Subject: Small self-driving mail carrier for campuses

Hello,

We are a young company that writes driving software for shuttle buses. Before anyone lends us a real bus, we want the software at work on campuses in a small self-driving mail carrier: a 1:8 shuttle bus with a mail box on its roof. Three colleges are waiting for the first cars this term. After that we need 20 a year, and we expect to change details between batches.

It carries 2 kg of mail, with C4 envelopes (229 x 324 mm) lying flat. It should drive at 1.0 m/s and run for 1.5 hours on a charge. Empty, it may weigh 12 kg at most, and it must stay within 700 x 350 x 750 mm (length, width, height). It has to follow the arcs a bus would follow, turn round in a hall 2.4 m wide without reversing, and stay upright when it dodges someone at full speed.

The routes are dry: corridors and paved paths, with door sills 10 mm high and ramps of up to 1 in 4. If someone presses stop or the power fails, it must halt within 0.5 m on the level and hold itself on a ramp. A head-on bump into a wall at full speed must leave it fit to drive.

Our own equipment goes inside: a Mini-ITX computer (170 x 170 mm, 12 V, 45 W), a laser scanner 76 mm across and 41 mm high that needs a clear view of the forward half, low down, and two 32 mm board cameras, one looking ahead and one back. Users charge the car without opening it. With hand tools they must reach batteries and electronics in minutes.

We understand you have a general prototype and small-batch shop, with machining, sheet metal, printing, woodwork, painting and electronics assembly, and outside suppliers for moulding, casting, gear cutting, heat treatment and springs.

Kind regards

**Design reasoning**

**1. Loads at the brief's limits**

I size for 12 kg of car and 2 kg of mail: 14 kg, 137 N, 34 N a wheel. Three cases matter.
- A ramp of 1 in 4 pulls with 137 x 0.243 = 33 N.
- A 10 mm sill must be climbed from rest.
- A head-on knock brings 0.5 x 14 x 1.0² = 7 J.

**2. Steered like a bus, driven on all four wheels**

Two driven wheels and castors would be simpler, but such a car spins on the spot, and a bus does not. So the front wheels steer.

Rear drive alone fails at the sill. Pushing a rigid 100 mm wheel up 10 mm takes 69 x 30/40 = 52 N for the front axle, and the rear tyres hold 0.6 x 69 = 41 N. With the front wheels driven too, they climb by their own grip, and a push of about 7 N is enough. Wheelbase is 360 mm, track 256 mm.

**3. One motor and one brake**

Four wheel motors would need four controllers and four brakes. One 36 mm gear motor drives a centre differential (20:50 teeth), and shafts lead to a bevel set in each axle (13:43), 8.27 to 1 beyond the motor's own gearbox.
- Drive: 0.45 N m rated x 8.27 = 3.7 N m, or 74 N at the tyres before losses, against 33 N on the ramp. The sill takes about 2.3 N m: 69 x 30/(1 + 40/50) = 1,150 N mm an axle. The peak is 5.8 N m.
- Brake: springs close it when power fails. Its 0.08 N m acts ahead of the motor's 5:1 stage: 0.08 x 41.3/0.05 = 66 N, twice the ramp's 33 N, as holding brakes are sized. Half that torque would leave nothing over.
- Hubs: the wheel's middle lies 3 mm outside the outer bearing's middle, so that bearing carries 34 x 10/7 = 49 N. In a sideways skid with the load on the outer wheels, a hub's inner bearing takes 69 x (0.6 x 50 − 3)/7 = 266 N.

The price is three open differentials: one wheel in the air takes drive and brake from all four. On a ramp it could roll away, so all three need friction plates, to be worked out against wider turns.

**4. Steering that survives a kerb**

One 2 N m servo turns two cranks joined by a cross rod, and track rods reach the knuckles. With grip taken high, at 0.8, turning both tyres at standstill takes about 2 x 0.8 x 34 N x 24.5 mm = 1.3 N m. That is above the servo's rated 0.67 N m, so it may last only moments. The inner wheel turns 32°, the outer 26°. A stop on the hub carrier meets the steering arm at 35°, before the drive joint binds at 38°, and a sprung horn spares the servo's gears.

**5. Stiff springs under a tall load**

Double wishbones give 6 mm of bump and 4 mm of droop. The 2.2 mm wire gives 9.3 N/mm at the spring and 4.3 N/mm at the wheel. The preload balances 23 N a wheel, so at 34 N the car settles 2.6 mm. Springs half as stiff would use more than 5 of the 6 mm.

**6. A path for the knock**

Foam 20 mm deep that stiffens evenly would peak at 2 x 7/0.02 = 700 N. I allow 800 N, since foam never presses flat. But a flat wall meets the under-lip after 8 mm: the bumper must stand 22 mm ahead of it (2 x 8,500/800 = 21.3 at 1.1 m/s), on deeper foam and separate from the shell, whose printed skin can't give that far. It acts 76 mm above the floor. Through the chassis plate's 48 x 3 mm neck alone, that is 800 x 56/72 = 620 MPa of bending, far beyond aluminium. So each axle housing rises as a brace to the deck: the deck takes about 490 N, the plate 310 N.

**7. Shell and box lift off together**

Hatches for a 145 mm battery and a 170 mm computer would cut away most of a flank. Instead, shell and box form one body on four pins. Two sill screws hold it, in slots with 2 mm of travel each way, so that the posts alone set its height. The box's weight goes through spacers, roof bars and posts; the 2.4 mm roof skin is not clamped. The packs then lift above the sills and come out sideways. Inside, the box measures 340 x 248 mm.

**8. Sensors, power and leads**

The scanner looks out of a slot between bumper and under-lip. Ultrasonic sensors cover the sides and tail. Drive and computer have separate packs (7.4 V and 22.2 V, 5 Ah each), so that motor surges don't reach the computer. The charge sockets in the right sill differ in size and poles and can't be crossed. The stop button opens the relay and closes the brake. On the roof it would sit only 340 mm above the floor, too low to catch in motion, so it stands 630 mm up, on a housing screwed to the box's tail end. Set into the box, it would leave 340 − 25 = 315 mm for 324 mm envelopes. The packs' power leads run low along the plate, and most signal leads rise through bushes in the deck. The shell's three leads are coiled cords, so the body can stand beside the car.

**Making, at 20 a year**

No injection moulds: the first cars can't wait for them, and details will change.
- Housings, wishbones, hubs, rims, trays and lower shell: sintered PA12. Bearing seats are machined and pivots reamed, because printed holes are not exact enough.
- Plates, deck, towers, roof bars: laser-cut 6061-T6. Sills and tail panel: 5052-H32, bent once.
- Shafts: turned 42CrMo4. Slotted cups that pins slide in: case-hardened 16MnCr5.
- Roof: ABS, vacuum-formed over one simple tool.
- Box: routed plywood, glued in grooves.
- Bought: bevel gears, bearings, tyres, motor, brake, servo, ball links, packs, sensors, hinges.

**Assembly**

1. Build and fill the differentials; shim each axle's gears for backlash, and close the housing over them.
2. Add tower, wishbones, hubs and dampers.
3. Screw rear axle and centre drive to the plate, and set the front axle in place, with the shafts between them.
4. Fit the nose, whose plate shares the front axle's screws, then steering, wheels, panels, trays and packs.
5. Fit bumper stays and foam, then the deck with its computer, the carrier board, which covers two of the deck's screws, and the roof posts.
6. Bond the shell, screw the stop button's housing to the box and bolt the box to the shell on the bench; lower this body onto its pins, put in the two screws and hang the lid.

**Check against the brief**

- Size: 611 x 304 x 656 mm with the lid shut, and about 331 mm wide over the tyres at full lock. With the nose 18 + 14 = 32 mm longer and the underside 19 mm higher, it grows to 643 x 304 x 675 mm. Met, against 700 x 350 x 750 mm.
- Mass: estimated at 9.6 to 10.9 kg. To be weighed.
- Payload and C4 mail: met. Springs and drive are sized with the 2 kg, and the box is 340 mm long and, beside the lid's ledge, 248 − 9 = 239 mm wide, for 324 x 229 mm; the lid's strap hangs in one corner, so envelopes are tilted in below it.
- Speed: centre gears of 17:53 would bring 0.98 m/s at 7.4 V, 2 % short, and less under load and as the pack empties. Those of 20:50 lift it to 0.98 x 1.25 = 1.22 m/s, or 1.09 m/s at 6.6 V with the pack nearly empty, with the wheel sensors holding 1.0. The speed controller caps the motor at 1.1 m/s, since a full pack could bring 1.4 and overturn the car. To be tested under load.
- Running time: about 61 W of computer, sensors and coils, at 90 % conversion, gives 111/68 = 1.6 h. The 1.5 h take 102 of the 111 Wh, so if ageing and cut-off cost more than the rest, the computer needs a larger pack. The drive pack's 37 Wh allow 25 W for 1.5 h. To be tested.
- Turning: 360/tan 29° = 650 mm radius; the front corner sweeps about 915 mm, or 930 mm with the longer nose, so it needs just under 1.9 of the hall's 2.4 m. Met, if the tyres slip little.
- Dodging: with the centre of mass an estimated 270 mm high, a steady turn at 1.1 m/s shifts the load by 270 x 1.1²/(0.65 x 9.81) = 51 of 128 mm. A lock-to-lock dodge could overturn the car from an estimated 1.3 m/s. To be tested.
- Sill: torque suffices. Clearance is 15 mm at ride height, about 12 mm under 14 kg and 9 mm at full bump, so sills need a slow approach until the underside is raised. To be tested.
- Ramp: missed at a sharp foot or crest. The scanner's plate lies 15 mm high and reaches 94 mm ahead of the axle, so the car grounds where the slope changes by more than about 1 in 6, or 1 in 7 fully laden. With the scanner moved, the underside needs (94 + 18)/4 = 28 mm at full bump, 19 more than now. The half shafts then slope by 14°, so the steered joints must be worked out again, and the dodge too. On the slope itself it has 74 N to climb and 66 N to hold, against 33 N, while all wheels grip.
- Stopping: 14 x 1.1²/(2 x 66) = 0.13 m, plus closing time and the rotor's inertia. To be tested, empty too: with the underside raised, the brake's 66 N x 0.29 m = 19 N m could lift the rear wheels, which 94 N x 0.18 m = 17 N m holds down. So either the brake must be weaker, below 94 x 0.18/0.29 = 58 N, or the weight must lie further back.
- Knock: missed as drawn, and to be tested. At the capped 1.1 m/s, 14 kg brings 8.5 J, or about 850 N, more than the 800 N that I allow. If the sill screws take the body's push, it pitches forward until they reach the ends of their slots: 6.0 kg x 69 m/s² (800 N on 9.6 kg of car and 2 kg of mail) x 0.34 m = 140 N m between the front posts and the sill screws 92 mm behind, about 760 N a post. The screws' printed tabs are doubtful, and so are the slim roof posts, whose tops this tilt drags 2 x 269/92 = 6 mm forward. The screws need metal tabs further back. Buttons and sockets fill the sills there, so they must go to the tail panel, 383 mm behind the front posts: 140/0.383 = 366 N for the pair. Their room beside the sensors must be checked.
- Computer (170 x 170 mm, on the deck), scanner (76 x 41 mm, in its slot) and both 32 mm cameras fit, and the sill's sockets charge the car closed: met.
- Access: two screws free the body, and packs and computer are within reach. The speed controller and converter lie under the deck, so the minutes they take are to be tested, and the deck's fixings changed if it takes too long.
- Scanner's view: missed. Its lens and laser sit 10 and 12 mm off its axis, so the wall beside it hides the last 17 to 20° on each side of the forward half. The scanner must stand 18 mm further forward, with plate and lip, while the wall stays where it is.

Also open: the pivots have no seals and will wear in the grit of paved paths. They need seals or replaceable bushes.

Six changes are still to be worked out, and the model below doesn't have them yet: the differentials' friction plates, the longer nose with its own bumper and the scanner further forward, the raised underside, the sill screws' move to the tail panel, the weaker brake or shifted weight, and the pivots' seals or bushes. I won't release it until all are in. Whether the first three cars can still come this term isn't shown: these changes must be scheduled first.

design.py (build123d, millimetres) builds the pieces and their assembly, and ends with product, the parts list, where each made piece names the folder of its shop programs. Its other words: bodies: what moves as one, the first standing still; joins: how the copies of a body hold; joints: a tree, each at 0 in the pose drawn; stops: copies that meet at the end of a range; loops: pins that close a linkage; couples: gears, screws, belts and cables; rolls: how it runs on the floor; springs: their two ends; cables: drawn only; order: each copy with the way it comes from, and how far; show: about six seconds of the product at work; along: threaded on before the wire is fixed; slings: cloth or cord fast to two bodies; carries: the load of its use; yearly: how many are made in a year; spec: the ratings, loads, sizes and flows of such a product; drives: what moves each axis; tools: tool points with their payload. Part 1 of 5:

FILE: design.py
"""Self-driving mail carrier: a 1:8 four-wheel-drive research car under a shuttle-bus shell, with a box on its roof.
The nose points to -x, the left side to -y; the origin lies on the floor, midway between the axles."""
from functools import cache
from math import acos, asin, atan, atan2, cos, degrees, hypot, pi, radians, sin, sqrt, tan

from build123d import *


# ---------------------------------------------------------------- main sizes
WHEELBASE = 360
AXLE_X = WHEELBASE / 2
TYRE_D, TYRE_W = 100, 40
AXLE_Z = TYRE_D / 2
WHEEL_Y = 128  # half the track
PLATE_Z, PLATE_T = 18, 3  # underside and thickness of the chassis plate
FLOOR_Z = PLATE_Z + PLATE_T
DECK_Z, DECK_T = 111, 2  # the same of the deck

# ---------------------------------------------------------------- shell
NOSE_X, TAIL_X, SIDE_Y = -287, 297, 143
NOSE_R, NOSE_ANGLE, CORNER_R = 1400, 4.4, 33  # the nose's bow, half its angle, and its corners
PILLAR_X, PILLAR_IN, PILLAR_R, TAIL_R = 240, 10, 60, 33  # the pillar's facet leans in toward the tail
WALL, CAP_WALL, GLUE = 2.5, 2.4, 0.1  # the roof is formed from 3 mm sheet
CAP_Z, CREASE_Z, ROOF_Z, CAP_PROUD = 274, 297, 316, 0.2
CAP_DRAFT, CAP_SLOPE, CREASE_R, ROOF_R = 3, 52, 6, 16
BAND_Z, BAND_END_X, BAND_CORNER_R = 131, 219, 12
BAND_IN, BAND_T, BAND_LAP = WALL + GLUE, 2, 6
FRAME_TIP_GAP = 0.6  # the thin upper tips of the band's frame stay free of the roof
LIP_Z, LIP_R, COVE_SLOPE = 117, 2, 27  # the lip's underside slopes down into the groove
FOOT_TUCK, WAIST_Z, WAIST_TUCK = 14, 180, 4  # the tail draws in toward its foot
GROOVE_Z, GROOVE_IN, BEAD_H, BEAD_OUT = 94, 14, 5, 3
SKIRT_Z, RECESS_TOP_X, RECESS_FOOT_X, RECESS_R = 47, -85, -70, 10
SEAM_X, SEAM_LAP = -80, 10  # a bonded, painted seam where the printer's room ends
ARCH_IN_R, ARCH_LIP_R, ARCH_R, ARCH_Y, ARCH_WALL = 60, 66, 69, 152, 2
ARCH_LINER_Y = 146  # behind its lip a front arch is open to its outer skin, so that the steered tyre clears it at full bump
FRONT_BUMPER_X, REAR_BUMPER_X, BUMPER_Y, BUMPER_BEVEL, BUMPER_BLEND = 301, 309, 142, 5, 5
BUMPER_CORNERS = {-1: (9, 22), 1: (4, 16)}  # bow and corner radius at the nose and at the tail
FRONT_BUMPER_Z, REAR_BUMPER_Z, REAR_BUMPER_FROM = 65, 62, 254
CHIN_Z, CHIN_Y, CHIN_TOP_Y, CHIN_RIM = 53, 62, 78, 2  # the front bumper drops in the middle
NUMBER_W, NUMBER_H, NUMBER_T, NUMBER_Z = 64, 14, 1, 71
CAMERA_Z, CAMERA_HOLE = 226, 17
CAMERA_PITCH, CAMERA_BOSS, CAMERA_DEEP, CAMERA_PILOT = 28, 5.5, 24, 1.8  # 32 mm board cameras
STOP_X, STOP_Z, STOP_HOLE, STOP_SEAL_T = 220, 610, 16.2, 0.8  # stop button on a housing behind the box, high enough to catch in motion
STOP_LEAD_HOLE = 14  # the plug of its lead passes the roof here
VENT_Y, VENT_Z, VENT_L, VENT_W, VENT_ROWS = -62, 228, 30, 4, 8  # the computer's warm air leaves by the tail
ANCHOR_AT, ANCHOR_T, ANCHOR_W, ANCHOR_L = 17, 4, 12, 38  # a tongue beside each camera, to which the shell's leads are tied
SILL_Y, SILL_T, SILL_FROM, SILL_TO, SILL_TOPS = 147, 1.5, -113, 127, (47, 53)  # a sill rises toward the tail
SILL_SCREW_X, SILL_SCREW_Z = -8, 39  # with these two screws out, shell and box lift off as one
SHELL_FLOAT = 2  # the roof posts alone set the shell's height: the sill screws stand in slots, and all else keeps this far off
SILL_TAB, SILL_TAB_T, SILL_TAB_PLAY, SILL_TAB_LEAD = 24, 10, 0.4, (2.5, 6)  # the screws' tabs, their play to each sill and their lead-in
SILL_TAB_Y = SILL_Y - SILL_T - SILL_TAB_PLAY

# ---------------------------------------------------------------- box
BOX_FROM, BOX_TO, BOX_Y, BOX_Z, BOX_TOP = -157, 201, 133, 328, 630
BOX_FLOOR_T, BOARD_T = 12, 9
HINGE_L, HINGE_PITCH, KNUCKLE_D = 40, 112, 4.2
KNOB_Y, KNOB_D, KNOB_NECK, KNOB_H = 60, 14, 7, 26
LEDGE_SCREW_FROM, LEDGE_SCREW_PITCH, LEDGE_SCREW_Z = -136, 116, 616  # three sunk heads in the hinge side
RISER_FROM, RISER_TO, RISER_Y, RISER_T, RISER_R = -145, 160, 100, 4, 15
POST_XS, BOLT_Y, BOLT_HOLE, ROOF_HOLE = (-100, 120), 80, 6, 10
BOX_BOLTS = [(x, y) for x in POST_XS for y in (-BOLT_Y, BOLT_Y)]

LOW = (Align.CENTER, Align.CENTER, Align.MIN)
HIGH = (Align.CENTER, Align.CENTER, Align.MAX)


def block(x0, x1, y0, y1, z0, z1):
    """A box between the given faces."""
    return Solid.make_box(abs(x1 - x0), abs(y1 - y0), abs(z1 - z0), Plane((min(x0, x1), min(y0, y1), min(z0, z1))))


def rod(d, start, end):
    """A cylinder between two points."""
    way = Vector(end) - Vector(start)
    return Solid.make_cylinder(d / 2, way.length, Plane(start, z_dir=way))


def outline(points):
    """A face through corners (x, y) or (x, y, radius)."""
    face = Face(Wire.make_polygon([p[:2] for p in points]))
    for p in points:
        if len(p) > 2:
            face = face.fillet_2d(p[2], [face.vertices().sort_by_distance((*p[:2], 0))[0]])
    return face if face.normal_at().Z > 0 else -face


def both_sides(half):
    """Corners of a shape that is symmetric about y = 0, from those of one half."""
    return [*half, *[(x, -y, *r) for x, y, *r in reversed(half) if y]]


def spot(at, z=(0, 0, 1), x=None):
    """The place of a piece whose z axis, and x axis, point the given ways."""
    return Location(Plane(at, x_dir=x, z_dir=z))


# ================================================================ standard parts
PITCH = {2: 0.4, 2.5: 0.45, 3: 0.5, 4: 0.7, 5: 0.8}
CLEAR = {2: 2.4, 2.5: 2.9, 3: 3.4, 4: 4.8, 5: 5.5}  # clearance holes
SUNK = 2.24  # head of a countersunk screw, in diameters (ISO 10642)
PILOT = 2.4  # for thread-forming screws of 2.9 and 3 in nylon
HUB_BEARING, DIFF_BEARING = (8, 16, 5), (10, 19, 5)  # 688 and 6800: bore, outside, width
INSERT_D, INSERT_L, LONG_INSERT_L = 4, 5, 8
SHIM_BORE, SHIM_T = 16, 0.3
CLINCH_HOLE, CLINCH_D, CLINCH_H = 4.2, 6.3, 1.5
PRESS, SOFT_PRESS = 0.02, 0.04  # what holes for pins and bearings lack, in metal and in plastics
JOURNAL_PRESS = 0.006  # how much larger a journal is than its bearing's bore (k5)
LEAD_IN = 0.4  # chamfer at the mouth of a seat
CLIP_GROOVE, CLIP_D, CLIP_T = 2.3, 6, 0.6
SHOULDER_D, SHOULDER_L, LONG_SHOULDER_L, SHOULDER_THREAD = 4, 6, 30, 7
TAP_RUNOUT, DRILL_POINT = 3, 0.3  # pitches drilled below a thread; length of a drill's point, in diameters


def section(points):
    """Half of a round piece's section, from corners (radius, z), ready to revolve about z."""
    return Plane.XZ * outline(points)


def solid_of(points):
    """Closes a line of corners (radius, z) along the axis."""
    return section([*([(0, points[0][1])] if points[0][0] else []), *points, *([(0, points[-1][1])] if points[-1][0] else [])])


def hexagon(across_flats, z=0):
    return Pos(Z=z) * Face(Wire.make_polygon([Vector(across_flats / sqrt(3), 0).rotate(Axis.Z, 60 * k) for k in range(6)]))


def tapped(d, depth):
    """A blind tapped hole that runs down from the origin, with the drill's run-out and point."""
    core, floor = d - PITCH[d], -depth - TAP_RUNOUT * PITCH[d]
    return Solid.revolve(solid_of([(d / 2, 0), (d / 2, -depth), (core / 2, -depth), (core / 2, floor), (0, floor - DRILL_POINT * core)]), 360, Axis.Z)


def pilot_hole(depth, d):
    """A blind drilled hole that runs down from the origin."""
    return Solid.revolve(solid_of([(d / 2, 0), (d / 2, -depth), (0, -depth - DRILL_POINT * d)]), 360, Axis.Z)


def led_in_bore(d, depth):
    """A bore with a lead-in, running down from the origin."""
    return Solid.revolve(solid_of([(d / 2 + LEAD_IN, 0), (d / 2, -LEAD_IN), (d / 2, -depth)]), 360, Axis.Z)


def make_screw(d, length, head, key, cross=False):
    """A shank under a head of corners (radius, z), with a hexagon socket or a cross recess of the size key."""
    top = head[-1][1]
    with BuildPart() as screw:
        revolve(solid_of([(0.38 * d, -length), (d / 2, -length + 0.12 * d), *head]))
        with BuildSketch(Plane.XY.offset(top)):
            if cross:
                Rectangle(key, key / 4)
                Rectangle(key / 4, key)
            else:
                RegularPolygon(key / 2, 6, major_radius=False)
        extrude(amount=-0.35 * d, mode=Mode.SUBTRACT)
    return screw.part


def make_button_screw(d, length):
    return make_screw(d, length, [(d / 2, 0), (0.95 * d, 0), (0.95 * d, 0.3 * d, 0.15 * d), (0.4 * d, 0.55 * d)], {3: 2, 4: 2.5, 5: 3}[d])


def make_sunk_screw(d, length, cross=False):
    return make_screw(d, length, [(d / 2, -(SUNK - 1) * d / 2), (SUNK * d / 2, 0)], d if cross else {2.5: 1.5, 3: 2, 4: 2.5}[d], cross)


def make_pan_screw(d, length):
    return make_screw(d, length, [(d / 2, 0), (0.95 * d, 0), (0.95 * d, 0.8 * d, 0.4 * d), (0.3 * d, 0.8 * d)], d, cross=True)


def make_wood_screw(d, length):
    return make_screw(d, length, [(d / 2, -d / 2), (d, 0)], d, cross=True)


def make_set_screw(d, length):
    return make_screw(d, length, [(d / 2, 0)], d / 2)


def make_shoulder_screw(length):
    r = SHOULDER_D / 2
    return make_screw(3, SHOULDER_THREAD, [(1.5, -1.5), (1.1, -1.5), (1.1, 0), (r, 0), (r, length), (3.5, length), (3.5, length + 3)], 2)


def make_ring(bore, outside, height):
    """Washers, spacers and inserts."""
    with BuildPart() as ring:
        Cylinder(outside / 2, abs(height), align=LOW if height > 0 else HIGH)
        Hole(bore / 2)
    return ring.part


def make_nut(d, across_flats, height):
    """Nuts and hexagon standoffs."""
    with BuildPart() as nut:
        extrude(hexagon(across_flats), height)
        Hole(d / 2)
    return nut.part


def make_clinch_nut():
    with BuildPart() as nut:
        revolve(section([(1.5, -0.9), (CLINCH_HOLE / 2, -0.9), (CLINCH_HOLE / 2, 0), (CLINCH_D / 2, 0), (CLINCH_D / 2, CLINCH_H), (1.5, CLINCH_H)]))
    return nut.part


def make_dowel(d, length):
    with BuildPart() as dowel:
        Cylinder(d / 2, length, align=LOW)
        chamfer(dowel.edges().filter_by(GeomType.CIRCLE), d / 10)
    return dowel.part


def make_stud(d, length):
    with BuildPart() as stud:
        Cylinder(d / 2, length, align=HIGH)
    return stud.part


def make_e_clip():
    with BuildPart() as clip:
        with BuildSketch():
            Circle(CLIP_D / 2)
            Circle(CLIP_GROOVE / 2, mode=Mode.SUBTRACT)
            Rectangle(CLIP_D, 0.85 * CLIP_GROOVE, align=(Align.MIN, Align.CENTER), mode=Mode.SUBTRACT)
        extrude(amount=CLIP_T)
    return clip.part


def make_o_ring(bore, cord):
    with BuildPart() as ring:
        Torus((bore + cord) / 2, cord / 2)
    return ring.part


TIE_W, TIE_T = 2.5, 1


def make_cable_tie(width, height):
    """Drawn shut round a bundle that runs along z, with its head at -x."""
    with BuildPart() as tie:
        with BuildSketch():
            RectangleRounded(width + 2 * TIE_T, height + 2 * TIE_T, TIE_T)
            Rectangle(width, height, mode=Mode.SUBTRACT)
        extrude(amount=TIE_W / 2, both=True)
        with Locations((-width / 2, 0)):
            Box(3.6, 5, 4.7, align=(Align.MAX, Align.CENTER, Align.CENTER))
    return tie.part


def race_d(bearing):
    """Outside of a bearing's inner ring."""
    return bearing[0] + 0.32 * (bearing[1] - bearing[0])


def make_inner_ring(bearing):
    with BuildPart() as ring:
        add(make_ring(bearing[0], race_d(bearing), bearing[2]))
        chamfer(ring.edges().filter_by(GeomType.CIRCLE).group_by(SortBy.RADIUS)[0], 0.3)
    return ring.part


def make_outer_ring(bearing):
    with BuildPart() as ring:
        add(make_ring(race_d(bearing) + 0.1, bearing[1], bearing[2]))
        chamfer(ring.edges().filter_by(GeomType.CIRCLE).group_by(SortBy.RADIUS)[-1], 0.3)
    return ring.part


ROD_END_EYE, ROD_END_W, ROD_END_BALL, ROD_END_BALL_W = 12, 4.5, 7.94, 6  # female rod end M3
ROD_END_L, ROD_END_THREAD, ROD_END_NECK, ROD_END_AF = 21, 10, 6.5, 7


def make_rod_end():
    with BuildPart() as body:
        Cylinder(ROD_END_EYE / 2, ROD_END_W, rotation=(90, 0, 0))
        fillet(body.edges().filter_by(GeomType.CIRCLE), 0.7)
        with Locations((0, 0, -ROD_END_L)):
            Cylinder(ROD_END_NECK / 2, ROD_END_L - ROD_END_EYE / 2 + 1, align=LOW)
        extrude(hexagon(ROD_END_AF, -ROD_END_L), 3)
        with Locations((0, 0, -ROD_END_L)):
            Cylinder(1.5, ROD_END_THREAD, align=LOW, mode=Mode.SUBTRACT)
        Sphere(ROD_END_BALL / 2 + 0.03, mode=Mode.SUBTRACT)
    return body.part


def make_rod_end_ball():
    with BuildPart() as ball:
        Sphere(ROD_END_BALL / 2)
        Box(ROD_END_BALL + 1, ROD_END_BALL + 1, ROD_END_BALL_W, mode=Mode.INTERSECT)
        Hole(1.5)
    return ball.part


# ================================================================ shell
FAR = 330  # beyond every face of the shell


def between(x0, x1, z0=0, z1=FAR):
    """A slice right across the car."""
    return block(x0, x1, -FAR, FAR, z0, z1)


def across(corners, y):
    """A shape of corners (x, z), carried across the car from -y to y."""
    return Solid.extrude(Plane.XZ.offset(-y) * outline(corners), (0, -2 * y, 0))


def plan(inset=0, tuck=0):
    """The shell's outline from above, drawn in by inset all round and by tuck at the tail."""
    a, y, tail = radians(NOSE_ANGLE), SIDE_Y - inset, TAIL_X - tuck - inset
    bow_end = Vector(NOSE_X + NOSE_R - (NOSE_R - inset) * cos(a), (NOSE_R - inset) * sin(a))
    lean = PILLAR_IN / (TAIL_X - PILLAR_X)
    pillar = PILLAR_X - inset * tan(atan(lean) / 2)
    half = [(bow_end.X, bow_end.Y), (bow_end.X + (y - bow_end.Y) * tan(a), y, CORNER_R - inset),
            (pillar, y, PILLAR_R - inset), (tail, y - (tail - pillar) * lean, TAIL_R - inset)]
    edges = outline(both_sides(half)).edges().sort_by(Axis.X)[1:]
    bow = Edge.make_three_point_arc(bow_end, (NOSE_X + inset, 0), (bow_end.X, -bow_end.Y))
    face = Face(Wire([bow, *edges]))
    return face if face.normal_at().Z > 0 else -face


def layer(inset, z0, z1, tuck=0):
    """The outline, carried from one height to another."""
    return Solid.extrude(Pos(Z=z0) * plan(inset, tuck), (0, 0, z1 - z0))


@cache
def roof_form(inset=0):
    """The roof as a solid: a drafted rim, a bevel and a flat top."""
    draft, slope = radians(CAP_DRAFT), radians(CAP_SLOPE)
    crease_z, top_z = CREASE_Z - inset * sin((slope + draft) / 2) / cos((slope - draft) / 2), ROOF_Z - inset
    rim_in = inset / cos(draft) - CAP_PROUD
    crease_in = rim_in + (crease_z - CAP_Z) * tan(draft)
    top_in, flat_in = crease_in + (top_z - crease_z) * tan(slope), TAIL_R - 1
    with BuildPart() as roof:
        with BuildSketch(Plane((0, -SIDE_Y, 0), x_dir=(0, 1, 0), z_dir=(1, 0, 0))):
            add(outline([(rim_in, CAP_Z), (flat_in, CAP_Z), (flat_in, top_z), (top_in, top_z, ROOF_R - inset),
                         (crease_in, crease_z, CREASE_R - inset)]))
        rim = plan().outer_wire()
        side = rim.edges().sort_by(Axis.Y)[0]
        ends = sorted(side.vertices(), key=lambda v: v.X)
        sweep(path=Wire([Edge.make_line((0, -SIDE_Y), ends[0]), *[e for e in rim.edges() if e != side], Edge.make_line(ends[1], (0, -SIDE_Y))]))
        add(layer(flat_in, CAP_Z, top_z))
    return roof.part


def make_roof_cap():
    with BuildPart() as cap:
        add(roof_form())
        add(roof_form(CAP_WALL), mode=Mode.SUBTRACT)
        with Locations(*[(x, y, ROOF_Z) for x, y in BOX_BOLTS]):
            Hole(ROOF_HOLE / 2, CAP_WALL)
        with Locations((STOP_X, 0, ROOF_Z)):
            Hole(STOP_LEAD_HOLE / 2, CAP_WALL)
    return cap.part


BAND_FOOT, BAND_TOP, BAND_TO = LIP_Z + WALL, CAP_Z + BAND_LAP, BAND_END_X + BAND_LAP + 2  # it stands on the lip and runs on behind its frame


def make_window_band():
    with BuildPart() as band:
        add(layer(BAND_IN, BAND_FOOT, BAND_TOP))
        add(layer(BAND_IN + BAND_T, BAND_FOOT, BAND_TOP), mode=Mode.SUBTRACT)
        add(between(BAND_TO, FAR), mode=Mode.SUBTRACT)
        add(rod(CAMERA_HOLE, (NOSE_X, 0, CAMERA_Z), (NOSE_X + 20, 0, CAMERA_Z)), mode=Mode.SUBTRACT)
    return band.part


def bumper_plan(end, inset):
    """A bumper's outline from above, at the nose (end = -1) or the tail (1)."""
    x, y = (FRONT_BUMPER_X if end < 0 else REAR_BUMPER_X) - inset, BUMPER_Y - inset
    bow, radius = BUMPER_CORNERS[end]
    return outline(both_sides([(end * x, NUMBER_W / 2 + 18, 300), (end * (x - bow), y, radius - inset), (end * AXLE_X, y)]))


def bumper_form(end, inset=0):
    """A bumper as a solid, with a blended bevel round its top."""
    with BuildPart() as bumper:
        extrude(Pos(Z=SKIRT_Z - inset) * bumper_plan(end, inset), GROOVE_Z - SKIRT_Z, dir=(0, 0, 1))
        chamfer(bumper.edges().group_by(Axis.Z)[-1].filter_by(lambda e: abs(e.center().X) > AXLE_X + 1), BUMPER_BEVEL - 0.6 * inset)
        creases = [e for level in bumper.edges().filter_by(Plane.XY).group_by(Axis.Z)[1:] for e in level if abs(e.center().X) > AXLE_X + 1]
        fillet(creases, BUMPER_BLEND - inset)
    return bumper.part


def under_chin(rise=0):
    """The room below the front bumper's lower edge."""
    half = [(FAR, 0), (FAR, FRONT_BUMPER_Z + rise), (CHIN_TOP_Y - rise / 3, FRONT_BUMPER_Z + rise), (CHIN_Y - rise / 3, CHIN_Z + rise)]
    return Solid.extrude(Plane.YZ.offset(-AXLE_X) * outline([*half, *[(-y, z) for y, z in reversed(half)]]), (-FAR, 0, 0))


def arches(corners, ends=(-1, 1)):
    """A ring of corners (radius, y) round each wheel of the given axles."""
    ring = Solid.revolve(section(corners), 360, Axis.Z)
    return [spot((end * AXLE_X, 0, AXLE_Z), (0, side, 0), (0, 0, -1)) * ring for end in ends for side in (-1, 1)]


def skirts(inset):
    """The flanks between the wheels; the groove ends at their slanted front edge, which is rounded like the lip."""
    x, top = RECESS_TOP_X + inset, LIP_Z + inset
    flanks = across([(RECESS_FOOT_X + inset, SKIRT_Z - inset), (AXLE_X, SKIRT_Z - inset), (AXLE_X, top + 4), (x - 14, top + 4), (x - 14, top),
                     (x, top, RECESS_R + inset)], SIDE_Y - inset)
    front = flanks.edges().filter_by(Plane.XZ).filter_by(lambda e: e.center().X < RECESS_FOOT_X and e.center().Z < top + 1)
    return flanks if inset else flanks.fillet(LIP_R, front)


def cove(inset, z):
    """The slope under the lip, from the given inset and height down to behind the groove's wall."""
    run = GROOVE_IN + 1
    return Solid.make_loft([(Pos(Z=z - k * tan(radians(COVE_SLOPE))) * plan(inset + k, FOOT_TUCK)).outer_wire() for k in (run, 0)], ruled=True)


def tail_form(inset):
    """The pillars and the tail, from the lip up to the roof."""
    sections = ((LIP_Z, FOOT_TUCK), (WAIST_Z, WAIST_TUCK), (CAP_Z, 0))
    tail = Solid.make_loft([(Pos(Z=z) * plan(inset, tuck)).outer_wire() for z, tuck in sections])
    return (tail if inset else tail.fillet(LIP_R, tail.edges().group_by(Axis.Z)[0])) & between(BAND_TO + 1, FAR, LIP_Z + inset)


@cache
def window_frame():
    """The wall from the lip up, with the rounded opening in which the band shows."""
    top = CAP_Z + 2
    with BuildPart() as frame:
        add(layer(0, LIP_Z, top + 10))
        fillet(frame.edges().group_by(Axis.Z)[0], LIP_R)
        add(layer(WALL, BAND_FOOT, FAR), mode=Mode.SUBTRACT)
        add(across([(-FAR, BAND_Z), (BAND_END_X, BAND_Z, BAND_CORNER_R), (BAND_END_X, top, BAND_CORNER_R), (-FAR, top)], FAR), mode=Mode.SUBTRACT)
        skin = layer(0, LIP_Z, FAR).shell()
        fillet(frame.edges(Select.LAST).filter_by(lambda e: skin.distance_to(e @ 0.5) < 0.01 and e.bounding_box().max.Z < top + 1 and e.bounding_box().min.Z > BAND_Z - 1), LIP_R)
        add(between(-FAR, BAND_TO + 1, 0, CAP_Z), mode=Mode.INTERSECT)
    return frame.part


TAIL_FLANGE_Z = GROOVE_Z - 12


@cache
def lower_shell():
    """Everything below the band and the roof, but for the rear bumper."""
    inner_y = SIDE_Y - GROOVE_IN - WALL
    bead = layer(GROOVE_IN - BEAD_OUT, GROOVE_Z - 1, GROOVE_Z + BEAD_H)
    with BuildPart() as shell:
        add([window_frame(), tail_form(0) - tail_form(WALL), layer(GROOVE_IN, SKIRT_Z, LIP_Z + 1, FOOT_TUCK), skirts(0), cove(LIP_R, LIP_Z + 0.5)])
        add(bead.fillet(BEAD_OUT - 1, bead.edges().group_by(Axis.Z)[-1]) & between(-FAR, -AXLE_X))
        add([bumper_form(-1), bumper_form(1) & between(0, REAR_BUMPER_FROM)])
        add(bumper_form(-1, -CHIN_RIM / 2) & under_chin(CHIN_RIM) & block(-FAR, 0, -CHIN_TOP_Y - 12, CHIN_TOP_Y + 12, 0, FAR))
        add([layer(GROOVE_IN + WALL, 0, BAND_Z, FOOT_TUCK), skirts(WALL), bumper_form(-1, WALL), layer(WALL, BAND_FOOT, BAND_Z) & between(-FAR, BAND_TO),
             bumper_form(1, WALL) - layer(GROOVE_IN, TAIL_FLANGE_Z, LIP_Z, FOOT_TUCK), cove(2 * LIP_R, BAND_FOOT + 0.5)], mode=Mode.SUBTRACT)
        add(arches([(ARCH_IN_R - 1, inner_y), (ARCH_R, inner_y), (ARCH_R, SIDE_Y + 1, 10), (ARCH_LIP_R, ARCH_Y, LIP_R), (ARCH_IN_R - 1, ARCH_Y)]))
        add(arches([(0, inner_y - 20), (ARCH_IN_R, inner_y - 20), (ARCH_IN_R, ARCH_Y + 1), (0, ARCH_Y + 1)]), mode=Mode.SUBTRACT)
        add(arches([(ARCH_IN_R + ARCH_WALL, inner_y - 1), (ARCH_R - ARCH_WALL, inner_y - 1), (ARCH_R - ARCH_WALL, SIDE_Y), (ARCH_LIP_R - ARCH_WALL, ARCH_Y - WALL),
                    (ARCH_IN_R + ARCH_WALL, ARCH_Y - WALL)]), mode=Mode.SUBTRACT)
        add(arches([(0, inner_y - 2), (ARCH_IN_R + 1.5 * ARCH_WALL, inner_y - 2), (ARCH_IN_R + 1.5 * ARCH_WALL, ARCH_LINER_Y), (0, ARCH_LINER_Y)], [-1]), mode=Mode.SUBTRACT)
        add([between(-FAR, FAR, -FAR, SKIRT_Z), under_chin(), between(AXLE_X, FAR, 0, REAR_BUMPER_Z), between(REAR_BUMPER_FROM, FAR, 0, TAIL_FLANGE_Z)], mode=Mode.SUBTRACT)
        add([between(end * (AXLE_X - ARCH_R - 1), end * AXLE_X, 0, top + SHELL_FLOAT) for end, top in zip((-1, 1), SILL_TOPS)], mode=Mode.SUBTRACT)  # the arches end above the sills
    return shell.part


def make_front_apron():
    y = SIDE_Y - GROOVE_IN - WALL
    with BuildPart() as apron:
        add(lower_shell() & between(-FAR, SEAM_X))
        for s in (1, -1):  # laps behind the seam
            add([block(SEAM_X - SEAM_LAP, SEAM_X, s * (y + 1), s * (y - 2), SKIRT_Z, GROOVE_Z), block(SEAM_X, SEAM_X + SEAM_LAP, s * (y - GLUE), s * (y - 2), SKIRT_Z, GROOVE_Z)])
    return apron.part


CAMERA_HOLES = [(a * CAMERA_PITCH / 2, b * CAMERA_PITCH / 2) for a in (-1, 1) for b in (-1, 1)]
FRONT_CAMERA, REAR_CAMERA = spot((NOSE_X + BAND_IN + CAMERA_DEEP, 0, CAMERA_Z), (-1, 0, 0), (0, 1, 0)), spot((TAIL_X - CAMERA_DEEP - 2, 0, CAMERA_Z), (1, 0, 0), (0, 1, 0))
STOP = Pos(STOP_X, 0, STOP_Z + STOP_SEAL_T)


def camera_posts(place, length):
    """Four posts for a camera's board, whose front lies at the place, and the tongue for its lead."""
    posts = [rod(CAMERA_BOSS, (x, y, 0), (x, y, length)) - rod(CAMERA_PILOT, (x, y, 0), (x, y, 7)) for x, y in CAMERA_HOLES]
    return [place * part for part in (*posts, block(ANCHOR_AT, ANCHOR_AT + ANCHOR_T, -ANCHOR_W / 2, ANCHOR_W / 2, -ANCHOR_L, length))]


def make_rear_body():
    back, (lead_y, lead_z), tab_foot = SILL_TAB_Y - SILL_TAB_T, SILL_TAB_LEAD, SILL_SCREW_Z - 5
    tab = [(back, tab_foot - lead_z), (SILL_TAB_Y - lead_y, tab_foot - lead_z), (SILL_TAB_Y, tab_foot), (SILL_TAB_Y, SKIRT_Z), (SIDE_Y - 1, SKIRT_Z),
           (SIDE_Y - 1, SKIRT_Z + 20), (back, SKIRT_Z + 5)]
    with BuildPart() as body:
        add(lower_shell() & between(SEAM_X, FAR))
        tongue = layer(WALL - 1, CAP_Z - BAND_LAP, CAP_Z) + layer(BAND_IN, CAP_Z, BAND_TOP) - layer(BAND_IN + BAND_T, 0, FAR)  # the roof is bonded over it
        add(tongue & between(BAND_TO + 1, FAR))
        add(between(-FAR, FAR, CAP_Z - GLUE) - layer(BAND_IN, 0, FAR), mode=Mode.SUBTRACT)
        add(between(-FAR, BAND_TO, CAP_Z - FRAME_TIP_GAP), mode=Mode.SUBTRACT)
        for s in (1, -1):  # tabs with inserts for the sill screws
            extrude(Plane.YZ.offset(SILL_SCREW_X) * outline([(s * y, z) for y, z in tab]), SILL_TAB / 2, both=True)
            add(rod(INSERT_D, (SILL_SCREW_X, s * back, SILL_SCREW_Z), (SILL_SCREW_X, s * SILL_TAB_Y, SILL_SCREW_Z)), mode=Mode.SUBTRACT)
        usb_x, usb_pitch, _ = USB_PORT  # a notch over this socket's flange
        add(block(usb_x - PORT_W / 2 - 1, usb_x + PORT_W / 2 + 1, -FAR, 0, 0, PORT_Z + usb_pitch / 2 + PORT_EAR + SHELL_FLOAT), mode=Mode.SUBTRACT)
        add([post & tail_form(WALL / 2) for post in camera_posts(REAR_CAMERA, CAMERA_DEEP + 2)])
        with BuildSketch(Plane.YZ.offset(TAIL_X + 2)):
            with Locations((VENT_Y, VENT_Z)):
                with GridLocations(VENT_L + VENT_W, 2 * VENT_W, 2, VENT_ROWS):
                    SlotOverall(VENT_L, VENT_W)
        extrude(amount=-10, mode=Mode.SUBTRACT)
        add(REAR_CAMERA * rod(CAMERA_HOLE, (0, 0, 0), (0, 0, FAR)), mode=Mode.SUBTRACT)
    return body.part


def make_rear_bumper():
    with BuildPart() as bumper:
        add(bumper_form(1) - bumper_form(1, WALL))
        add(layer(GROOVE_IN - WALL, TAIL_FLANGE_Z, GROOVE_Z - 1, FOOT_TUCK))  # the flange that is bonded to the body
        add(layer(GROOVE_IN - GLUE, 0, LIP_Z, FOOT_TUCK), mode=Mode.SUBTRACT)
        add(between(REAR_BUMPER_FROM, FAR, REAR_BUMPER_Z), mode=Mode.INTERSECT)
    return bumper.part


def make_camera_holder():
    """Its face follows the inside of the band."""
    with BuildPart() as holder:
        with BuildSketch(Plane.XY.offset(CAMERA_DEEP)):
            RectangleRounded(CAMERA_PITCH + 14, CAMERA_PITCH + 14, 5)
            Circle(CAMERA_HOLE / 2, mode=Mode.SUBTRACT)
        extrude(amount=-BAND_T - 2.5)
        add(camera_posts(Location(), CAMERA_DEEP - BAND_T - 1))
        add(FRONT_CAMERA.inverse() * layer(BAND_IN + BAND_T + GLUE / 2, 0, FAR), mode=Mode.INTERSECT)
    return holder.part


def make_number_plate():
    with BuildPart() as plate:
        with BuildSketch():
            RectangleRounded(NUMBER_W, NUMBER_H, 1)
        extrude(amount=NUMBER_T)
    return plate.part


# ================================================================ drive line
MODULE = 1
PINION_TEETH, SPUR_TEETH, BEVEL_TEETH, RING_TEETH, SIDE_TEETH, PLANET_TEETH = 20, 50, 13, 43, 20, 10
SPUR_BACKLASH, BEVEL_BACKLASH, BEVEL_SHIFT, BEVEL_PRESSURE = 0.1, 0.14, 0.35, 22.5
RING_FACE, SIDE_FACE = 4.3, 3.3
MOTOR_Y = -MODULE * (PINION_TEETH + SPUR_TEETH) / 2

# A differential lies along z about its cross pins, with its lid, the ring or spur gear, at +z.
CUP_D, CUP_BORE, CUP_RIM, CUP_FLOOR, CUP_BACK = 33, 21.6, 7.9, 8.3, 12.5
GASKET_T = 0.5  # the lid squeezes it by a fifth
POCKET_W, POCKET_R, POCKET_DEEP, POCKET_CORNER = 13.2, 11.7, 6.6, 2.2
SEAT_FROM, SEAT_TO, SEAT_SHOULDER = 13, 18, 12.4
OUTPUT_D, OUTPUT_PLAY = 6, 0.06
SEAL_D, SEAL_DEEP, SEAL_CORD = 8.5, 2, 1.5
LID_SCREW, LID_SCREW_L, LID_SCREW_R, LID_THREAD = 2.5, 8, 13.5, 5
CROSS_PIN, LONG_PIN_L, SHORT_PIN_L = 3, 32, 14
DRIVE_PIN, DRIVE_PIN_L, DRIVE_PIN_Z, PLUG_L, PLUG_X = 2, 10, 7.1, 5, 16.1
GEAR_BACK, GEAR_FRONT, PLANET_BACK = 8.15, 3.5, 11.5
SPUR_FROM, PINION_FROM, PINION_TO, PINION_HUB_FROM, PINION_HUB_D = 6.5, 6, 12.8, 0, 12

# Ball joints of the shafts
BALL_D, SOCKET_D, SOCKET_OUT, SOCKET_R, SOCKET_BEVEL = 11, 11.2, 15, 0.6, 0.5
JOINT_PIN, JOINT_PIN_L, JOINT_SLOT, BARREL_D, BARREL_L, BARREL_PLAY = 2.5, 16, 2.6, 5, 8.6, 0.04  # hardened pins, which bear on a cup's whole wall
BARREL_PIN_L = 14  # the pin of a wheel's joint ends inside the stub axle's cup, clear of the kingpins' tips and the hub's bore
FORK_W, FORK_DEEP, NECK_D, NECK_R = 2.8, 4.3, 5, 2  # the fork lets a wheel's joint bend 38 degrees, further than the steering's stop
PIN_TIP_R = (SOCKET_D + SOCKET_OUT) / 4  # where a pin bears on its cup's slot
SOCKET_FROM, SOCKET_FLOOR, SLOT_FROM, INNER_JOINT, SOCKET_TO = 18.2, 23.5, 26, 30, 35
KINGPIN_Y = 108
HALF_SHAFT_L = KINGPIN_Y - INNER_JOINT

# Bevel pinion and its drive cup, measured from the axle
PINION_BACK, PINION_SEATS, PINION_END, PINION_FLAT = 23.5, (23.5, 36.5), 52, 3.3
COLLAR_D, COLLAR_L = 10.4, 0.5  # shoulders that touch a 688's inner ring only
SLEEVE_BORE = 8.1  # between each pair of 688s a sleeve joins the inner rings, as long as the rib that parts the outer ones
HUB_SEAT_R, HUB_SLIP_R = (HUB_BEARING[0] + JOURNAL_PRESS) / 2, HUB_BEARING[0] / 2 - 0.02  # a shaft under its 688s, and beyond them
DRIVE_CUP_FROM, DRIVE_SCREW_AT, DRIVE_JOINT, DRIVE_CUP_TO = 41.5, 47, 58, 63
CENTRE_SHAFT_L = AXLE_X - DRIVE_JOINT - INNER_JOINT

# Centre drive
BLOCK_T, BLOCK_HALF, BLOCK_TOP, BLOCK_HOLES, BLOCK_THREAD, BLOCK_LIP = 8, 14, 30, 9, 8, 16.4
BLOCK_FOOT = AXLE_Z - FLOOR_Z
MOUNT_HALF, MOUNT_FEET = 21, (BLOCK_HOLES, -15, -48)
MOTOR_D, MOTOR_FACE, MOTOR_PILOT, MOTOR_HOLES = 36, 17, 13, 25  # the gear motor has the face of the 540 size
GEARBOX_L, CAN_L = 22, 53
MOTOR_L = GEARBOX_L + CAN_L
BRAKE_D, BRAKE_L, BRAKE_SEAT, BRAKE_HOLES, BRAKE_THREAD = 24, 24, 16, [(-9, 0), (9, 0)], 5  # the screws' heads are sunk as far as the seat
PINION_BORE, MOTOR_SHAFT, MOTOR_SHAFT_L, MOTOR_FLAT, PINION_SCREW_AT = 5, 4.98, 17, 2, 3
COVER_T, COVER_WALL = 3, 1.6


def involute(angle):
    return tan(angle) - angle


def gap_flank(teeth, shift, pressure, backlash, top):
    """One flank of a tooth gap as (radius, angle from the gap's middle), from the root out to the radius top."""
    pitch_r, a = MODULE * teeth / 2, radians(pressure)
    base, root = pitch_r * cos(a), pitch_r - (1.25 - shift) * MODULE
    half = (pi * MODULE / 2 - 2 * shift * MODULE * tan(a) + backlash) / 2 / pitch_r
    start = max(base, root)
    flank = [(r, half - involute(a) + involute(acos(base / r))) for r in (start, (start + top) / 2, top)]
    return [(root, flank[0][1]), *flank] if root < base else flank


def gap_face(flank, origin=0):
    """A tooth gap about +x; its corners are measured from the radius origin."""
    edges = []
    for side in (1, -1):
        points = [(r * cos(a) - origin, side * r * sin(a)) for r, a in flank]
        edges.append(Edge.make_three_point_arc(*points[-3:]))
        if len(points) > 3:
            edges.append(Edge.make_line(*points[:2]))
    for r, a in (flank[0], flank[-1]):
        edges.append(Edge.make_three_point_arc((r * cos(a) - origin, r * sin(a)), (r - origin, 0), (r * cos(a) - origin, -r * sin(a))))
    return Face(Wire(edges))


def spur_gaps(teeth, z0, z1):
    gap = gap_face(gap_flank(teeth, 0, 20, SPUR_BACKLASH, MODULE * (teeth / 2 + 1.05)))
    return [Solid.extrude(Pos(Z=z0) * Rot(Z=360 * k / teeth) * gap, (0, 0, z1 - z0)) for k in range(teeth)]


def bevel_point(teeth, mate, height, inward=0):
    """(radius, z) of a bevel gear with its apex at the origin: height above the pitch cone, inward along the face."""
    cone, length = atan2(teeth, mate), MODULE * hypot(teeth, mate) / 2
    share = 1 - inward / length
    return share * (length * sin(cone) + height * cos(cone)), share * (length * cos(cone) - height * sin(cone))


def bevel_rim(teeth, mate, face):
    """Corners of the toothed rim, from below the root at the small end to below the root at the large end."""
    tip = MODULE * (1 + (BEVEL_SHIFT if teeth < mate else -BEVEL_SHIFT))
    return [bevel_point(teeth, mate, h, inward) for h, inward in ((tip - 2.5, face), (tip, face), (tip, 0), (tip - 2.5, 0))]


def bevel_gaps(teeth, mate, face):
    """The gaps of a straight bevel gear, one of them on +x."""
    cone, length = atan2(teeth, mate), MODULE * hypot(teeth, mate) / 2
    virtual, shift = teeth / cos(cone), BEVEL_SHIFT if teeth < mate else -BEVEL_SHIFT
    pitch_r = MODULE * virtual / 2
    gap = gap_face(gap_flank(virtual, shift, BEVEL_PRESSURE, BEVEL_BACKLASH, pitch_r + (1.12 + shift) * MODULE), pitch_r).outer_wire()
    way = Vector(sin(cone), 0, cos(cone))
    ends = [Plane(way * at, x_dir=(cos(cone), 0, -sin(cone)), z_dir=way) * gap.transform_geometry(Matrix([[at / length, 0, 0, 0], [0, at / length, 0, 0], [0, 0, 1, 0]]))
            for at in (length - face - 0.1, length + 0.1)]
    cutter = Solid.make_loft(ends, ruled=True)
    return [Rot(Z=360 * k / teeth) * cutter for k in range(teeth)]


def journal(side):
    """Corners of a differential's bearing seat, from the back of cup or lid outward."""
    r = (DIFF_BEARING[0] + JOURNAL_PRESS) / 2
    return [(radius, side * z) for radius, z in ((SEAT_SHOULDER / 2, CUP_BACK), (SEAT_SHOULDER / 2, SEAT_FROM), (r, SEAT_FROM), (r, SEAT_TO - 0.4), (r - 0.4, SEAT_TO))]


def add_output_bore(side):
    """The bore for an output cup, with its O-ring's recess."""
    Hole(OUTPUT_D / 2)
    add(rod(SEAL_D, (0, 0, side * CUP_FLOOR), (0, 0, side * (CUP_FLOOR + SEAL_DEEP))), mode=Mode.SUBTRACT)


LID_SCREWS = [(LID_SCREW_R * cos(radians(a)), LID_SCREW_R * sin(radians(a))) for a in (45, 135, 225, 315)]


def add_lid_holes():
    with Locations(*[(x, y, CUP_BACK) for x, y in LID_SCREWS]):
        CounterSinkHole(CLEAR[LID_SCREW] / 2, SUNK * LID_SCREW / 2, counter_sink_angle=90)


PLUG_SINK = SUNK * 3 + CUP_D - 2 * PLUG_X
DIFF_CUP = [*reversed(journal(-1)), (CUP_D / 2 - 0.5, -CUP_BACK), (CUP_D / 2, -CUP_BACK + 0.5), (CUP_D / 2, CUP_RIM - 0.3), (CUP_D / 2 - 0.3, CUP_RIM)]


def make_diff_cup():
    with BuildPart() as cup:
        revolve(solid_of(DIFF_CUP))
        with Locations((0, 0, CUP_RIM)):
            Hole(CUP_BORE / 2, CUP_RIM + CUP_FLOOR)
        add_output_bore(-1)
        with BuildSketch(Plane.XY.offset(CUP_RIM)):  # pockets for the planets
            RectangleRounded(2 * POCKET_R, POCKET_W, POCKET_CORNER)
            RectangleRounded(POCKET_W, 2 * POCKET_R, POCKET_CORNER)
        extrude(amount=-CUP_RIM - POCKET_DEEP, mode=Mode.SUBTRACT)
        add([rod(CROSS_PIN - PRESS, (-CUP_D, 0, 0), (CUP_D, 0, 0)), rod(CROSS_PIN - PRESS, (0, -CUP_D, 0), (0, CUP_D, 0))], mode=Mode.SUBTRACT)
        add(rod(3, (CUP_BORE / 2 - 0.5, 0, -DRIVE_PIN_Z), (CUP_D, 0, -DRIVE_PIN_Z)), mode=Mode.SUBTRACT)  # the drive pin and the oil go in here
        with Locations(spot((CUP_D / 2, 0, -DRIVE_PIN_Z), (1, 0, 0))):
            CounterSinkHole(1.5, PLUG_SINK / 2, 3, counter_sink_angle=90)
        with Locations(*[(x, y, CUP_RIM) for x, y in LID_SCREWS]):
            add(tapped(LID_SCREW, LID_THREAD), mode=Mode.SUBTRACT)
    return cup.part


def make_diff_gasket():
    with BuildPart() as gasket:
        with BuildSketch():
            Circle(CUP_D / 2)
            Circle(CUP_BORE / 2, mode=Mode.SUBTRACT)
            with Locations(*LID_SCREWS):
                Circle(CLEAR[LID_SCREW] / 2, mode=Mode.SUBTRACT)
        extrude(amount=GASKET_T)
    return gasket.part


def make_ring_gear():
    rim, pilot = bevel_rim(RING_TEETH, BEVEL_TEETH, RING_FACE), CUP_D / 2 + 0.1
    with BuildPart() as gear:
        revolve(solid_of([(pilot, CUP_FLOOR), (pilot, rim[0][1]), *rim, (rim[-1][0], CUP_BACK - 2), (rim[-1][0] - 2, CUP_BACK), *journal(1)]))
        add(bevel_gaps(RING_TEETH, BEVEL_TEETH, RING_FACE), mode=Mode.SUBTRACT)
        add_output_bore(1)
        add_lid_holes()
    return gear.part


def make_bevel_pinion():
    rim, seat, r = bevel_rim(BEVEL_TEETH, RING_TEETH, RING_FACE), HUB_SEAT_R, HUB_SLIP_R
    with BuildPart() as pinion:
        revolve(solid_of([*rim, (COLLAR_D / 2, PINION_BACK - 1), (COLLAR_D / 2, PINION_BACK), (seat, PINION_BACK), (seat, DRIVE_CUP_FROM - 0.5),
                          (r, DRIVE_CUP_FROM), (r, PINION_END - 0.5), (r - 0.5, PINION_END)]))
        add(bevel_gaps(BEVEL_TEETH, RING_TEETH, RING_FACE), mode=Mode.SUBTRACT)
        add(block(-r, r, PINION_FLAT, r, DRIVE_SCREW_AT - 3, PINION_END), mode=Mode.SUBTRACT)
    return pinion.part


def sleeve_length(seats):
    return seats[1] - seats[0] - HUB_BEARING[2]


def make_pinion_sleeve():
    return make_ring(SLEEVE_BORE, COLLAR_D, sleeve_length(PINION_SEATS))


def make_side_gear():
    rim = bevel_rim(SIDE_TEETH, PLANET_TEETH, SIDE_FACE)
    with BuildPart() as gear:
        revolve(solid_of([(OUTPUT_D - 1, GEAR_FRONT), *rim, (rim[-1][0], GEAR_BACK)]))
        add(bevel_gaps(SIDE_TEETH, PLANET_TEETH, SIDE_FACE), mode=Mode.SUBTRACT)
        Hole(OUTPUT_D / 2)
        with Locations((0, 0, DRIVE_PIN_Z - DRIVE_PIN / 2)):
            Box(DRIVE_PIN_L + 0.4, DRIVE_PIN + 0.06, 3, align=LOW, mode=Mode.SUBTRACT)
    return gear.part


def make_planet_gear():
    rim = bevel_rim(PLANET_TEETH, SIDE_TEETH, SIDE_FACE)
    with BuildPart() as gear:
        revolve(solid_of([*rim, (CROSS_PIN, PLANET_BACK)]))
        add(bevel_gaps(PLANET_TEETH, SIDE_TEETH, SIDE_FACE), mode=Mode.SUBTRACT)
        Hole(CROSS_PIN / 2 + 0.03)
    return gear.part


SPUR_GEAR = [(MODULE * (SPUR_TEETH / 2 + 1), SPUR_FROM), (MODULE * (SPUR_TEETH / 2 + 1), CUP_BACK), *journal(1)]
SPUR_PILOT = CUP_D + 0.2


def make_spur_gear():
    with BuildPart() as gear:
        revolve(solid_of(SPUR_GEAR))
        add(spur_gaps(SPUR_TEETH, SPUR_FROM, CUP_BACK), mode=Mode.SUBTRACT)
        add(rod(SPUR_PILOT, (0, 0, SPUR_FROM), (0, 0, CUP_FLOOR)), mode=Mode.SUBTRACT)
        add_output_bore(1)
        add_lid_holes()
    return gear.part


MOTOR_PINION = [(PINION_HUB_D / 2 - 0.4, PINION_HUB_FROM), (PINION_HUB_D / 2, PINION_HUB_FROM + 0.4), (PINION_HUB_D / 2, PINION_FROM),
                (MODULE * (PINION_TEETH / 2 + 1), PINION_FROM), (MODULE * (PINION_TEETH / 2 + 1), PINION_TO)]


def make_motor_pinion():
    with BuildPart() as pinion:
        revolve(solid_of(MOTOR_PINION))
        # turned by half a pitch, so that one of its even number of teeth points at the spur gear's gap
        add([Rot(Z=180 / PINION_TEETH) * gap for gap in spur_gaps(PINION_TEETH, PINION_FROM, PINION_TO)], mode=Mode.SUBTRACT)
        Hole(PINION_BORE / 2)
        add(rod(3, (0, 0, PINION_SCREW_AT), (0, -PINION_HUB_D, PINION_SCREW_AT)), mode=Mode.SUBTRACT)
    return pinion.part


def socket_bore(floor, mouth):
    """Corners of the bore that a shaft's ball lies in, with its lead-in."""
    way = 1 if mouth > floor else -1
    return [(SOCKET_D / 2, floor, SOCKET_R), (SOCKET_D / 2, mouth - SOCKET_BEVEL * way), (SOCKET_D / 2 + SOCKET_BEVEL, mouth)]


def add_pin_slot(floor, mouth):
    add(block(-JOINT_SLOT / 2, JOINT_SLOT / 2, -SOCKET_OUT, SOCKET_OUT, floor, mouth), mode=Mode.SUBTRACT)

OUTPUT_R = (OUTPUT_D - OUTPUT_PLAY) / 2
OUTPUT_CUP = [(OUTPUT_R - 0.5, GEAR_FRONT), (OUTPUT_R, GEAR_FRONT + 0.5), (OUTPUT_R, SOCKET_FROM), (DIFF_BEARING[0] / 2, SOCKET_FROM),
              (SOCKET_OUT / 2, SOCKET_FROM + 2.5), (SOCKET_OUT / 2, SOCKET_TO - 0.3), (SOCKET_OUT / 2 - 0.3, SOCKET_TO)]


def make_output_cup():
    with BuildPart() as cup:
        revolve(solid_of(OUTPUT_CUP))
        revolve(solid_of(socket_bore(SOCKET_FLOOR, SOCKET_TO)), mode=Mode.SUBTRACT)
        add_pin_slot(SLOT_FROM, SOCKET_TO)
        add(rod(DRIVE_PIN, (-OUTPUT_D, 0, DRIVE_PIN_Z), (OUTPUT_D, 0, DRIVE_PIN_Z)), mode=Mode.SUBTRACT)
    return cup.part


DRIVE_CUP = [(COLLAR_D / 2, DRIVE_CUP_FROM), (COLLAR_D / 2, DRIVE_CUP_FROM + 1), (SOCKET_OUT / 2 - 0.5, DRIVE_CUP_FROM + 1), (SOCKET_OUT / 2, DRIVE_CUP_FROM + 1.5),
             (SOCKET_OUT / 2, DRIVE_CUP_TO - 0.3), (SOCKET_OUT / 2 - 0.3, DRIVE_CUP_TO)]
DRIVE_SLOT_FROM = DRIVE_JOINT - 3.5


def make_drive_cup():
    with BuildPart() as cup:
        revolve(solid_of(DRIVE_CUP))
        Hole(HUB_BEARING[0] / 2, DRIVE_CUP_TO)
        revolve(solid_of(socket_bore(PINION_END, DRIVE_CUP_TO)), mode=Mode.SUBTRACT)
        add_pin_slot(DRIVE_SLOT_FROM, DRIVE_CUP_TO)
        add(rod(4, (0, 0, DRIVE_SCREW_AT), (0, SOCKET_OUT, DRIVE_SCREW_AT)), mode=Mode.SUBTRACT)
    return cup.part


BALL_TIP = 5  # from a ball's centre to the faced end of the shaft


def add_dog_bone(length):
    """A shaft with a ball at z = 0 and one at z = length."""
    Cylinder(NECK_D / 2, length, align=LOW)
    with Locations((0, 0, 0), (0, 0, length)):
        Sphere(BALL_D / 2)
    fillet(edges().filter_by(GeomType.CIRCLE).filter_by(lambda e: abs(e.radius - NECK_D / 2) < 0.01), NECK_R)
    add(block(-BALL_D, BALL_D, -BALL_D, BALL_D, -BALL_TIP, length + BALL_TIP), mode=Mode.INTERSECT)


def make_centre_shaft():
    with BuildPart() as shaft:
        add_dog_bone(CENTRE_SHAFT_L)
        add([rod(JOINT_PIN - PRESS, (0, -BALL_D, z), (0, BALL_D, z)) for z in (0, CENTRE_SHAFT_L)], mode=Mode.SUBTRACT)
    return shaft.part


def make_half_shaft():
    with BuildPart() as shaft:
        add_dog_bone(HALF_SHAFT_L)
        add([rod(JOINT_PIN - PRESS, (0, -BALL_D, 0), (0, BALL_D, 0)), rod(BARREL_D, (-BALL_D, 0, HALF_SHAFT_L), (BALL_D, 0, HALF_SHAFT_L))], mode=Mode.SUBTRACT)
        add(block(-FORK_W / 2, FORK_W / 2, -BALL_D, BALL_D, HALF_SHAFT_L - FORK_DEEP, HALF_SHAFT_L + BALL_D), mode=Mode.SUBTRACT)  # the cross pin swings here
    return shaft.part


BARREL_R = (BARREL_D - BARREL_PLAY) / 2
BARREL = [(BARREL_R - 0.3, -BARREL_L / 2), (BARREL_R, -BARREL_L / 2 + 0.3), (BARREL_R, BARREL_L / 2 - 0.3), (BARREL_R - 0.3, BARREL_L / 2)]


def make_joint_barrel():
    with BuildPart() as barrel:
        revolve(solid_of(BARREL))
        add(rod(JOINT_PIN - PRESS, (-BARREL_D, 0, 0), (BARREL_D, 0, 0)), mode=Mode.SUBTRACT)
    return barrel.part


# The centre blocks lie about the differential's axis, with y up and the bearing's seat open at z = 0.
BLOCK_OUTLINE = [(-BLOCK_HALF, -BLOCK_FOOT, 1), (BLOCK_HALF, -BLOCK_FOOT, 1), (BLOCK_HALF, BLOCK_TOP, 1), (-BLOCK_HALF, BLOCK_TOP, 1)]
MOUNT_OUTLINE = [(MOTOR_Y - MOUNT_HALF, -BLOCK_FOOT, 1), *BLOCK_OUTLINE[1:], (-BLOCK_HALF, MOUNT_HALF, 6), (MOTOR_Y - MOUNT_HALF, MOUNT_HALF, 18)]
MOTOR_RECESS, BLOCK_SEAT = MOTOR_D + 0.6, DIFF_BEARING[1] - PRESS / 2


def add_block(corners, feet):
    extrude(outline(corners), BLOCK_T)
    Hole(BLOCK_LIP / 2)
    add(Rot(X=180) * led_in_bore(BLOCK_SEAT, DIFF_BEARING[2]), mode=Mode.SUBTRACT)
    with Locations(*[spot((x, -BLOCK_FOOT, BLOCK_T / 2), (0, -1, 0)) for x in feet], *[spot((x, BLOCK_TOP, BLOCK_T / 2), (0, 1, 0)) for x in (-BLOCK_HOLES, BLOCK_HOLES)]):
        add(tapped(3, BLOCK_THREAD), mode=Mode.SUBTRACT)


def make_bearing_block():
    with BuildPart() as plate:
        add_block(BLOCK_OUTLINE, (-BLOCK_HOLES, BLOCK_HOLES))
    return plate.part


def make_motor_mount():
    with BuildPart() as mount:
        add_block(MOUNT_OUTLINE, MOUNT_FEET)
        with Locations((MOTOR_Y, 0, BLOCK_T)):
            CounterBoreHole(MOTOR_PILOT / 2, MOTOR_RECESS / 2, SEAT_FROM + BLOCK_T - MOTOR_FACE)
        with Locations(*[spot((MOTOR_Y, s * MOTOR_HOLES / 2, 0), (0, 0, -1)) for s in (1, -1)]):
            CounterSinkHole(CLEAR[3] / 2, SUNK * 3 / 2, counter_sink_angle=90)
    return mount.part


COVER_HOLES = [(x * (SEAT_FROM + BLOCK_T / 2), y * BLOCK_HOLES) for x in (-1, 1) for y in (-1, 1)]


def make_gear_cover():
    """It ties the two centre blocks together and shuts in spur gear and pinion; its origin lies on the differential's axis."""
    right, left, foot, front = SPUR_GEAR[0][0] + 1.5, MOTOR_Y - MOTOR_PINION[-1][0] - 2, 0.5 - BLOCK_FOOT, PINION_HUB_FROM - 1.5

    def hood(wall, roof):
        return outline([(right + wall, foot), (right + wall, BLOCK_TOP + roof, 14 + wall), (-BLOCK_HALF - 8, BLOCK_TOP + roof, 14 + wall), (left - wall, 12, 8 + wall),
                        (left - wall, foot)])

    with BuildPart() as cover:
        extrude(Plane.YZ.offset(front - COVER_WALL) * hood(COVER_WALL, COVER_T), SEAT_FROM + 0.3 + 2 * COVER_WALL - front)
        extrude(Plane.YZ.offset(front) * hood(0, 0), SEAT_FROM + 0.3 - front, mode=Mode.SUBTRACT)
        add([block(SEAT_FROM - 0.3, 30, left - 5, BLOCK_HALF + 0.3, foot, BLOCK_TOP), rod(CUP_D + 2, (-10, 0, 0), (front, 0, 0)),
             block(-10, front, -CUP_D / 2 - 1, CUP_D / 2 + 1, foot, 0)], mode=Mode.SUBTRACT)
        with BuildSketch(Plane.XY.offset(BLOCK_TOP)):
            RectangleRounded(2 * (SEAT_FROM + BLOCK_T) + 2, 2 * BLOCK_HALF, 3)
        extrude(amount=COVER_T)
        add([rod(CLEAR[3], (x, y, BLOCK_TOP), (x, y, BLOCK_TOP + COVER_T)) for x, y in COVER_HOLES], mode=Mode.SUBTRACT)
    return cover.part


MOTOR_TABS, HALL_AT = (-7, 0, 7), 14.5


def make_motor_stator():
    """Gearbox and motor in a row. The shaft leaves the face at z = 0 toward -z; the solder tabs stand at -y."""
    with BuildPart() as can:
        Cylinder(MOTOR_D / 2, MOTOR_L, align=LOW)
        chamfer(can.edges().filter_by(GeomType.CIRCLE), 0.8)
        for z in range(GEARBOX_L, MOTOR_L - 5, 5):  # cooling ribs
            add(Pos(Z=z) * make_ring(MOTOR_D - 2, MOTOR_D, 1.5), mode=Mode.SUBTRACT)
        Cylinder(MOTOR_PILOT / 2 - 0.02, 2.5, align=HIGH)
        with Locations(*[(x, -MOTOR_D / 2 + 4, MOTOR_L) for x in MOTOR_TABS]):
            Box(4, 1, 5, align=LOW)
        with Locations((0, HALL_AT, MOTOR_L)):
            Box(9, 4, 3, align=LOW)  # socket of the Hall sensors
        with Locations(*[(x, y, MOTOR_L) for x, y in BRAKE_HOLES]):
            Hole(1, BRAKE_THREAD)
        add(rod(MOTOR_SHAFT + 0.06, (0, 0, -3), (0, 0, 10)), mode=Mode.SUBTRACT)
        add(rod(25, (0, 0, 10), (0, 0, GEARBOX_L - 4)), mode=Mode.SUBTRACT)
        add([rod(3, (0, s * MOTOR_HOLES / 2, 0), (0, s * MOTOR_HOLES / 2, 6)) for s in (1, -1)], mode=Mode.SUBTRACT)
    return can.part


def make_motor_brake():
    """Springs press its disc, which rides on the square end of the armature's shaft, until its coil is fed; disc and shaft end stay undrawn"""
    with BuildPart() as brake:
        Cylinder(BRAKE_D / 2, BRAKE_L, align=LOW)
        chamfer(brake.edges().filter_by(GeomType.CIRCLE), 0.5)
        with Locations(*BRAKE_HOLES):
            Hole(CLEAR[2] / 2)
        add([rod(4.4, (x, y, BRAKE_SEAT), (x, y, BRAKE_L)) for x, y in BRAKE_HOLES], mode=Mode.SUBTRACT)
    return brake.part


def make_motor_rotor():
    """The gear motor's output shaft and planet carrier; its gears and armature stay undrawn"""
    with BuildPart() as rotor:
        add([rod(MOTOR_SHAFT, (0, 0, -MOTOR_SHAFT_L), (0, 0, 11)), rod(24, (0, 0, 10.2), (0, 0, GEARBOX_L - 4.2))])
        add(block(-3, 3, -3, -MOTOR_FLAT, -MOTOR_SHAFT_L, -6), mode=Mode.SUBTRACT)
    return rotor.part


# ================================================================ axles
# Sizes are from the middle of an axle: x toward the nearer end of the car, y outward, z up.
ARM_IN_Y, ARM_OUT_Y, ARM_Z = 22, 98, 23
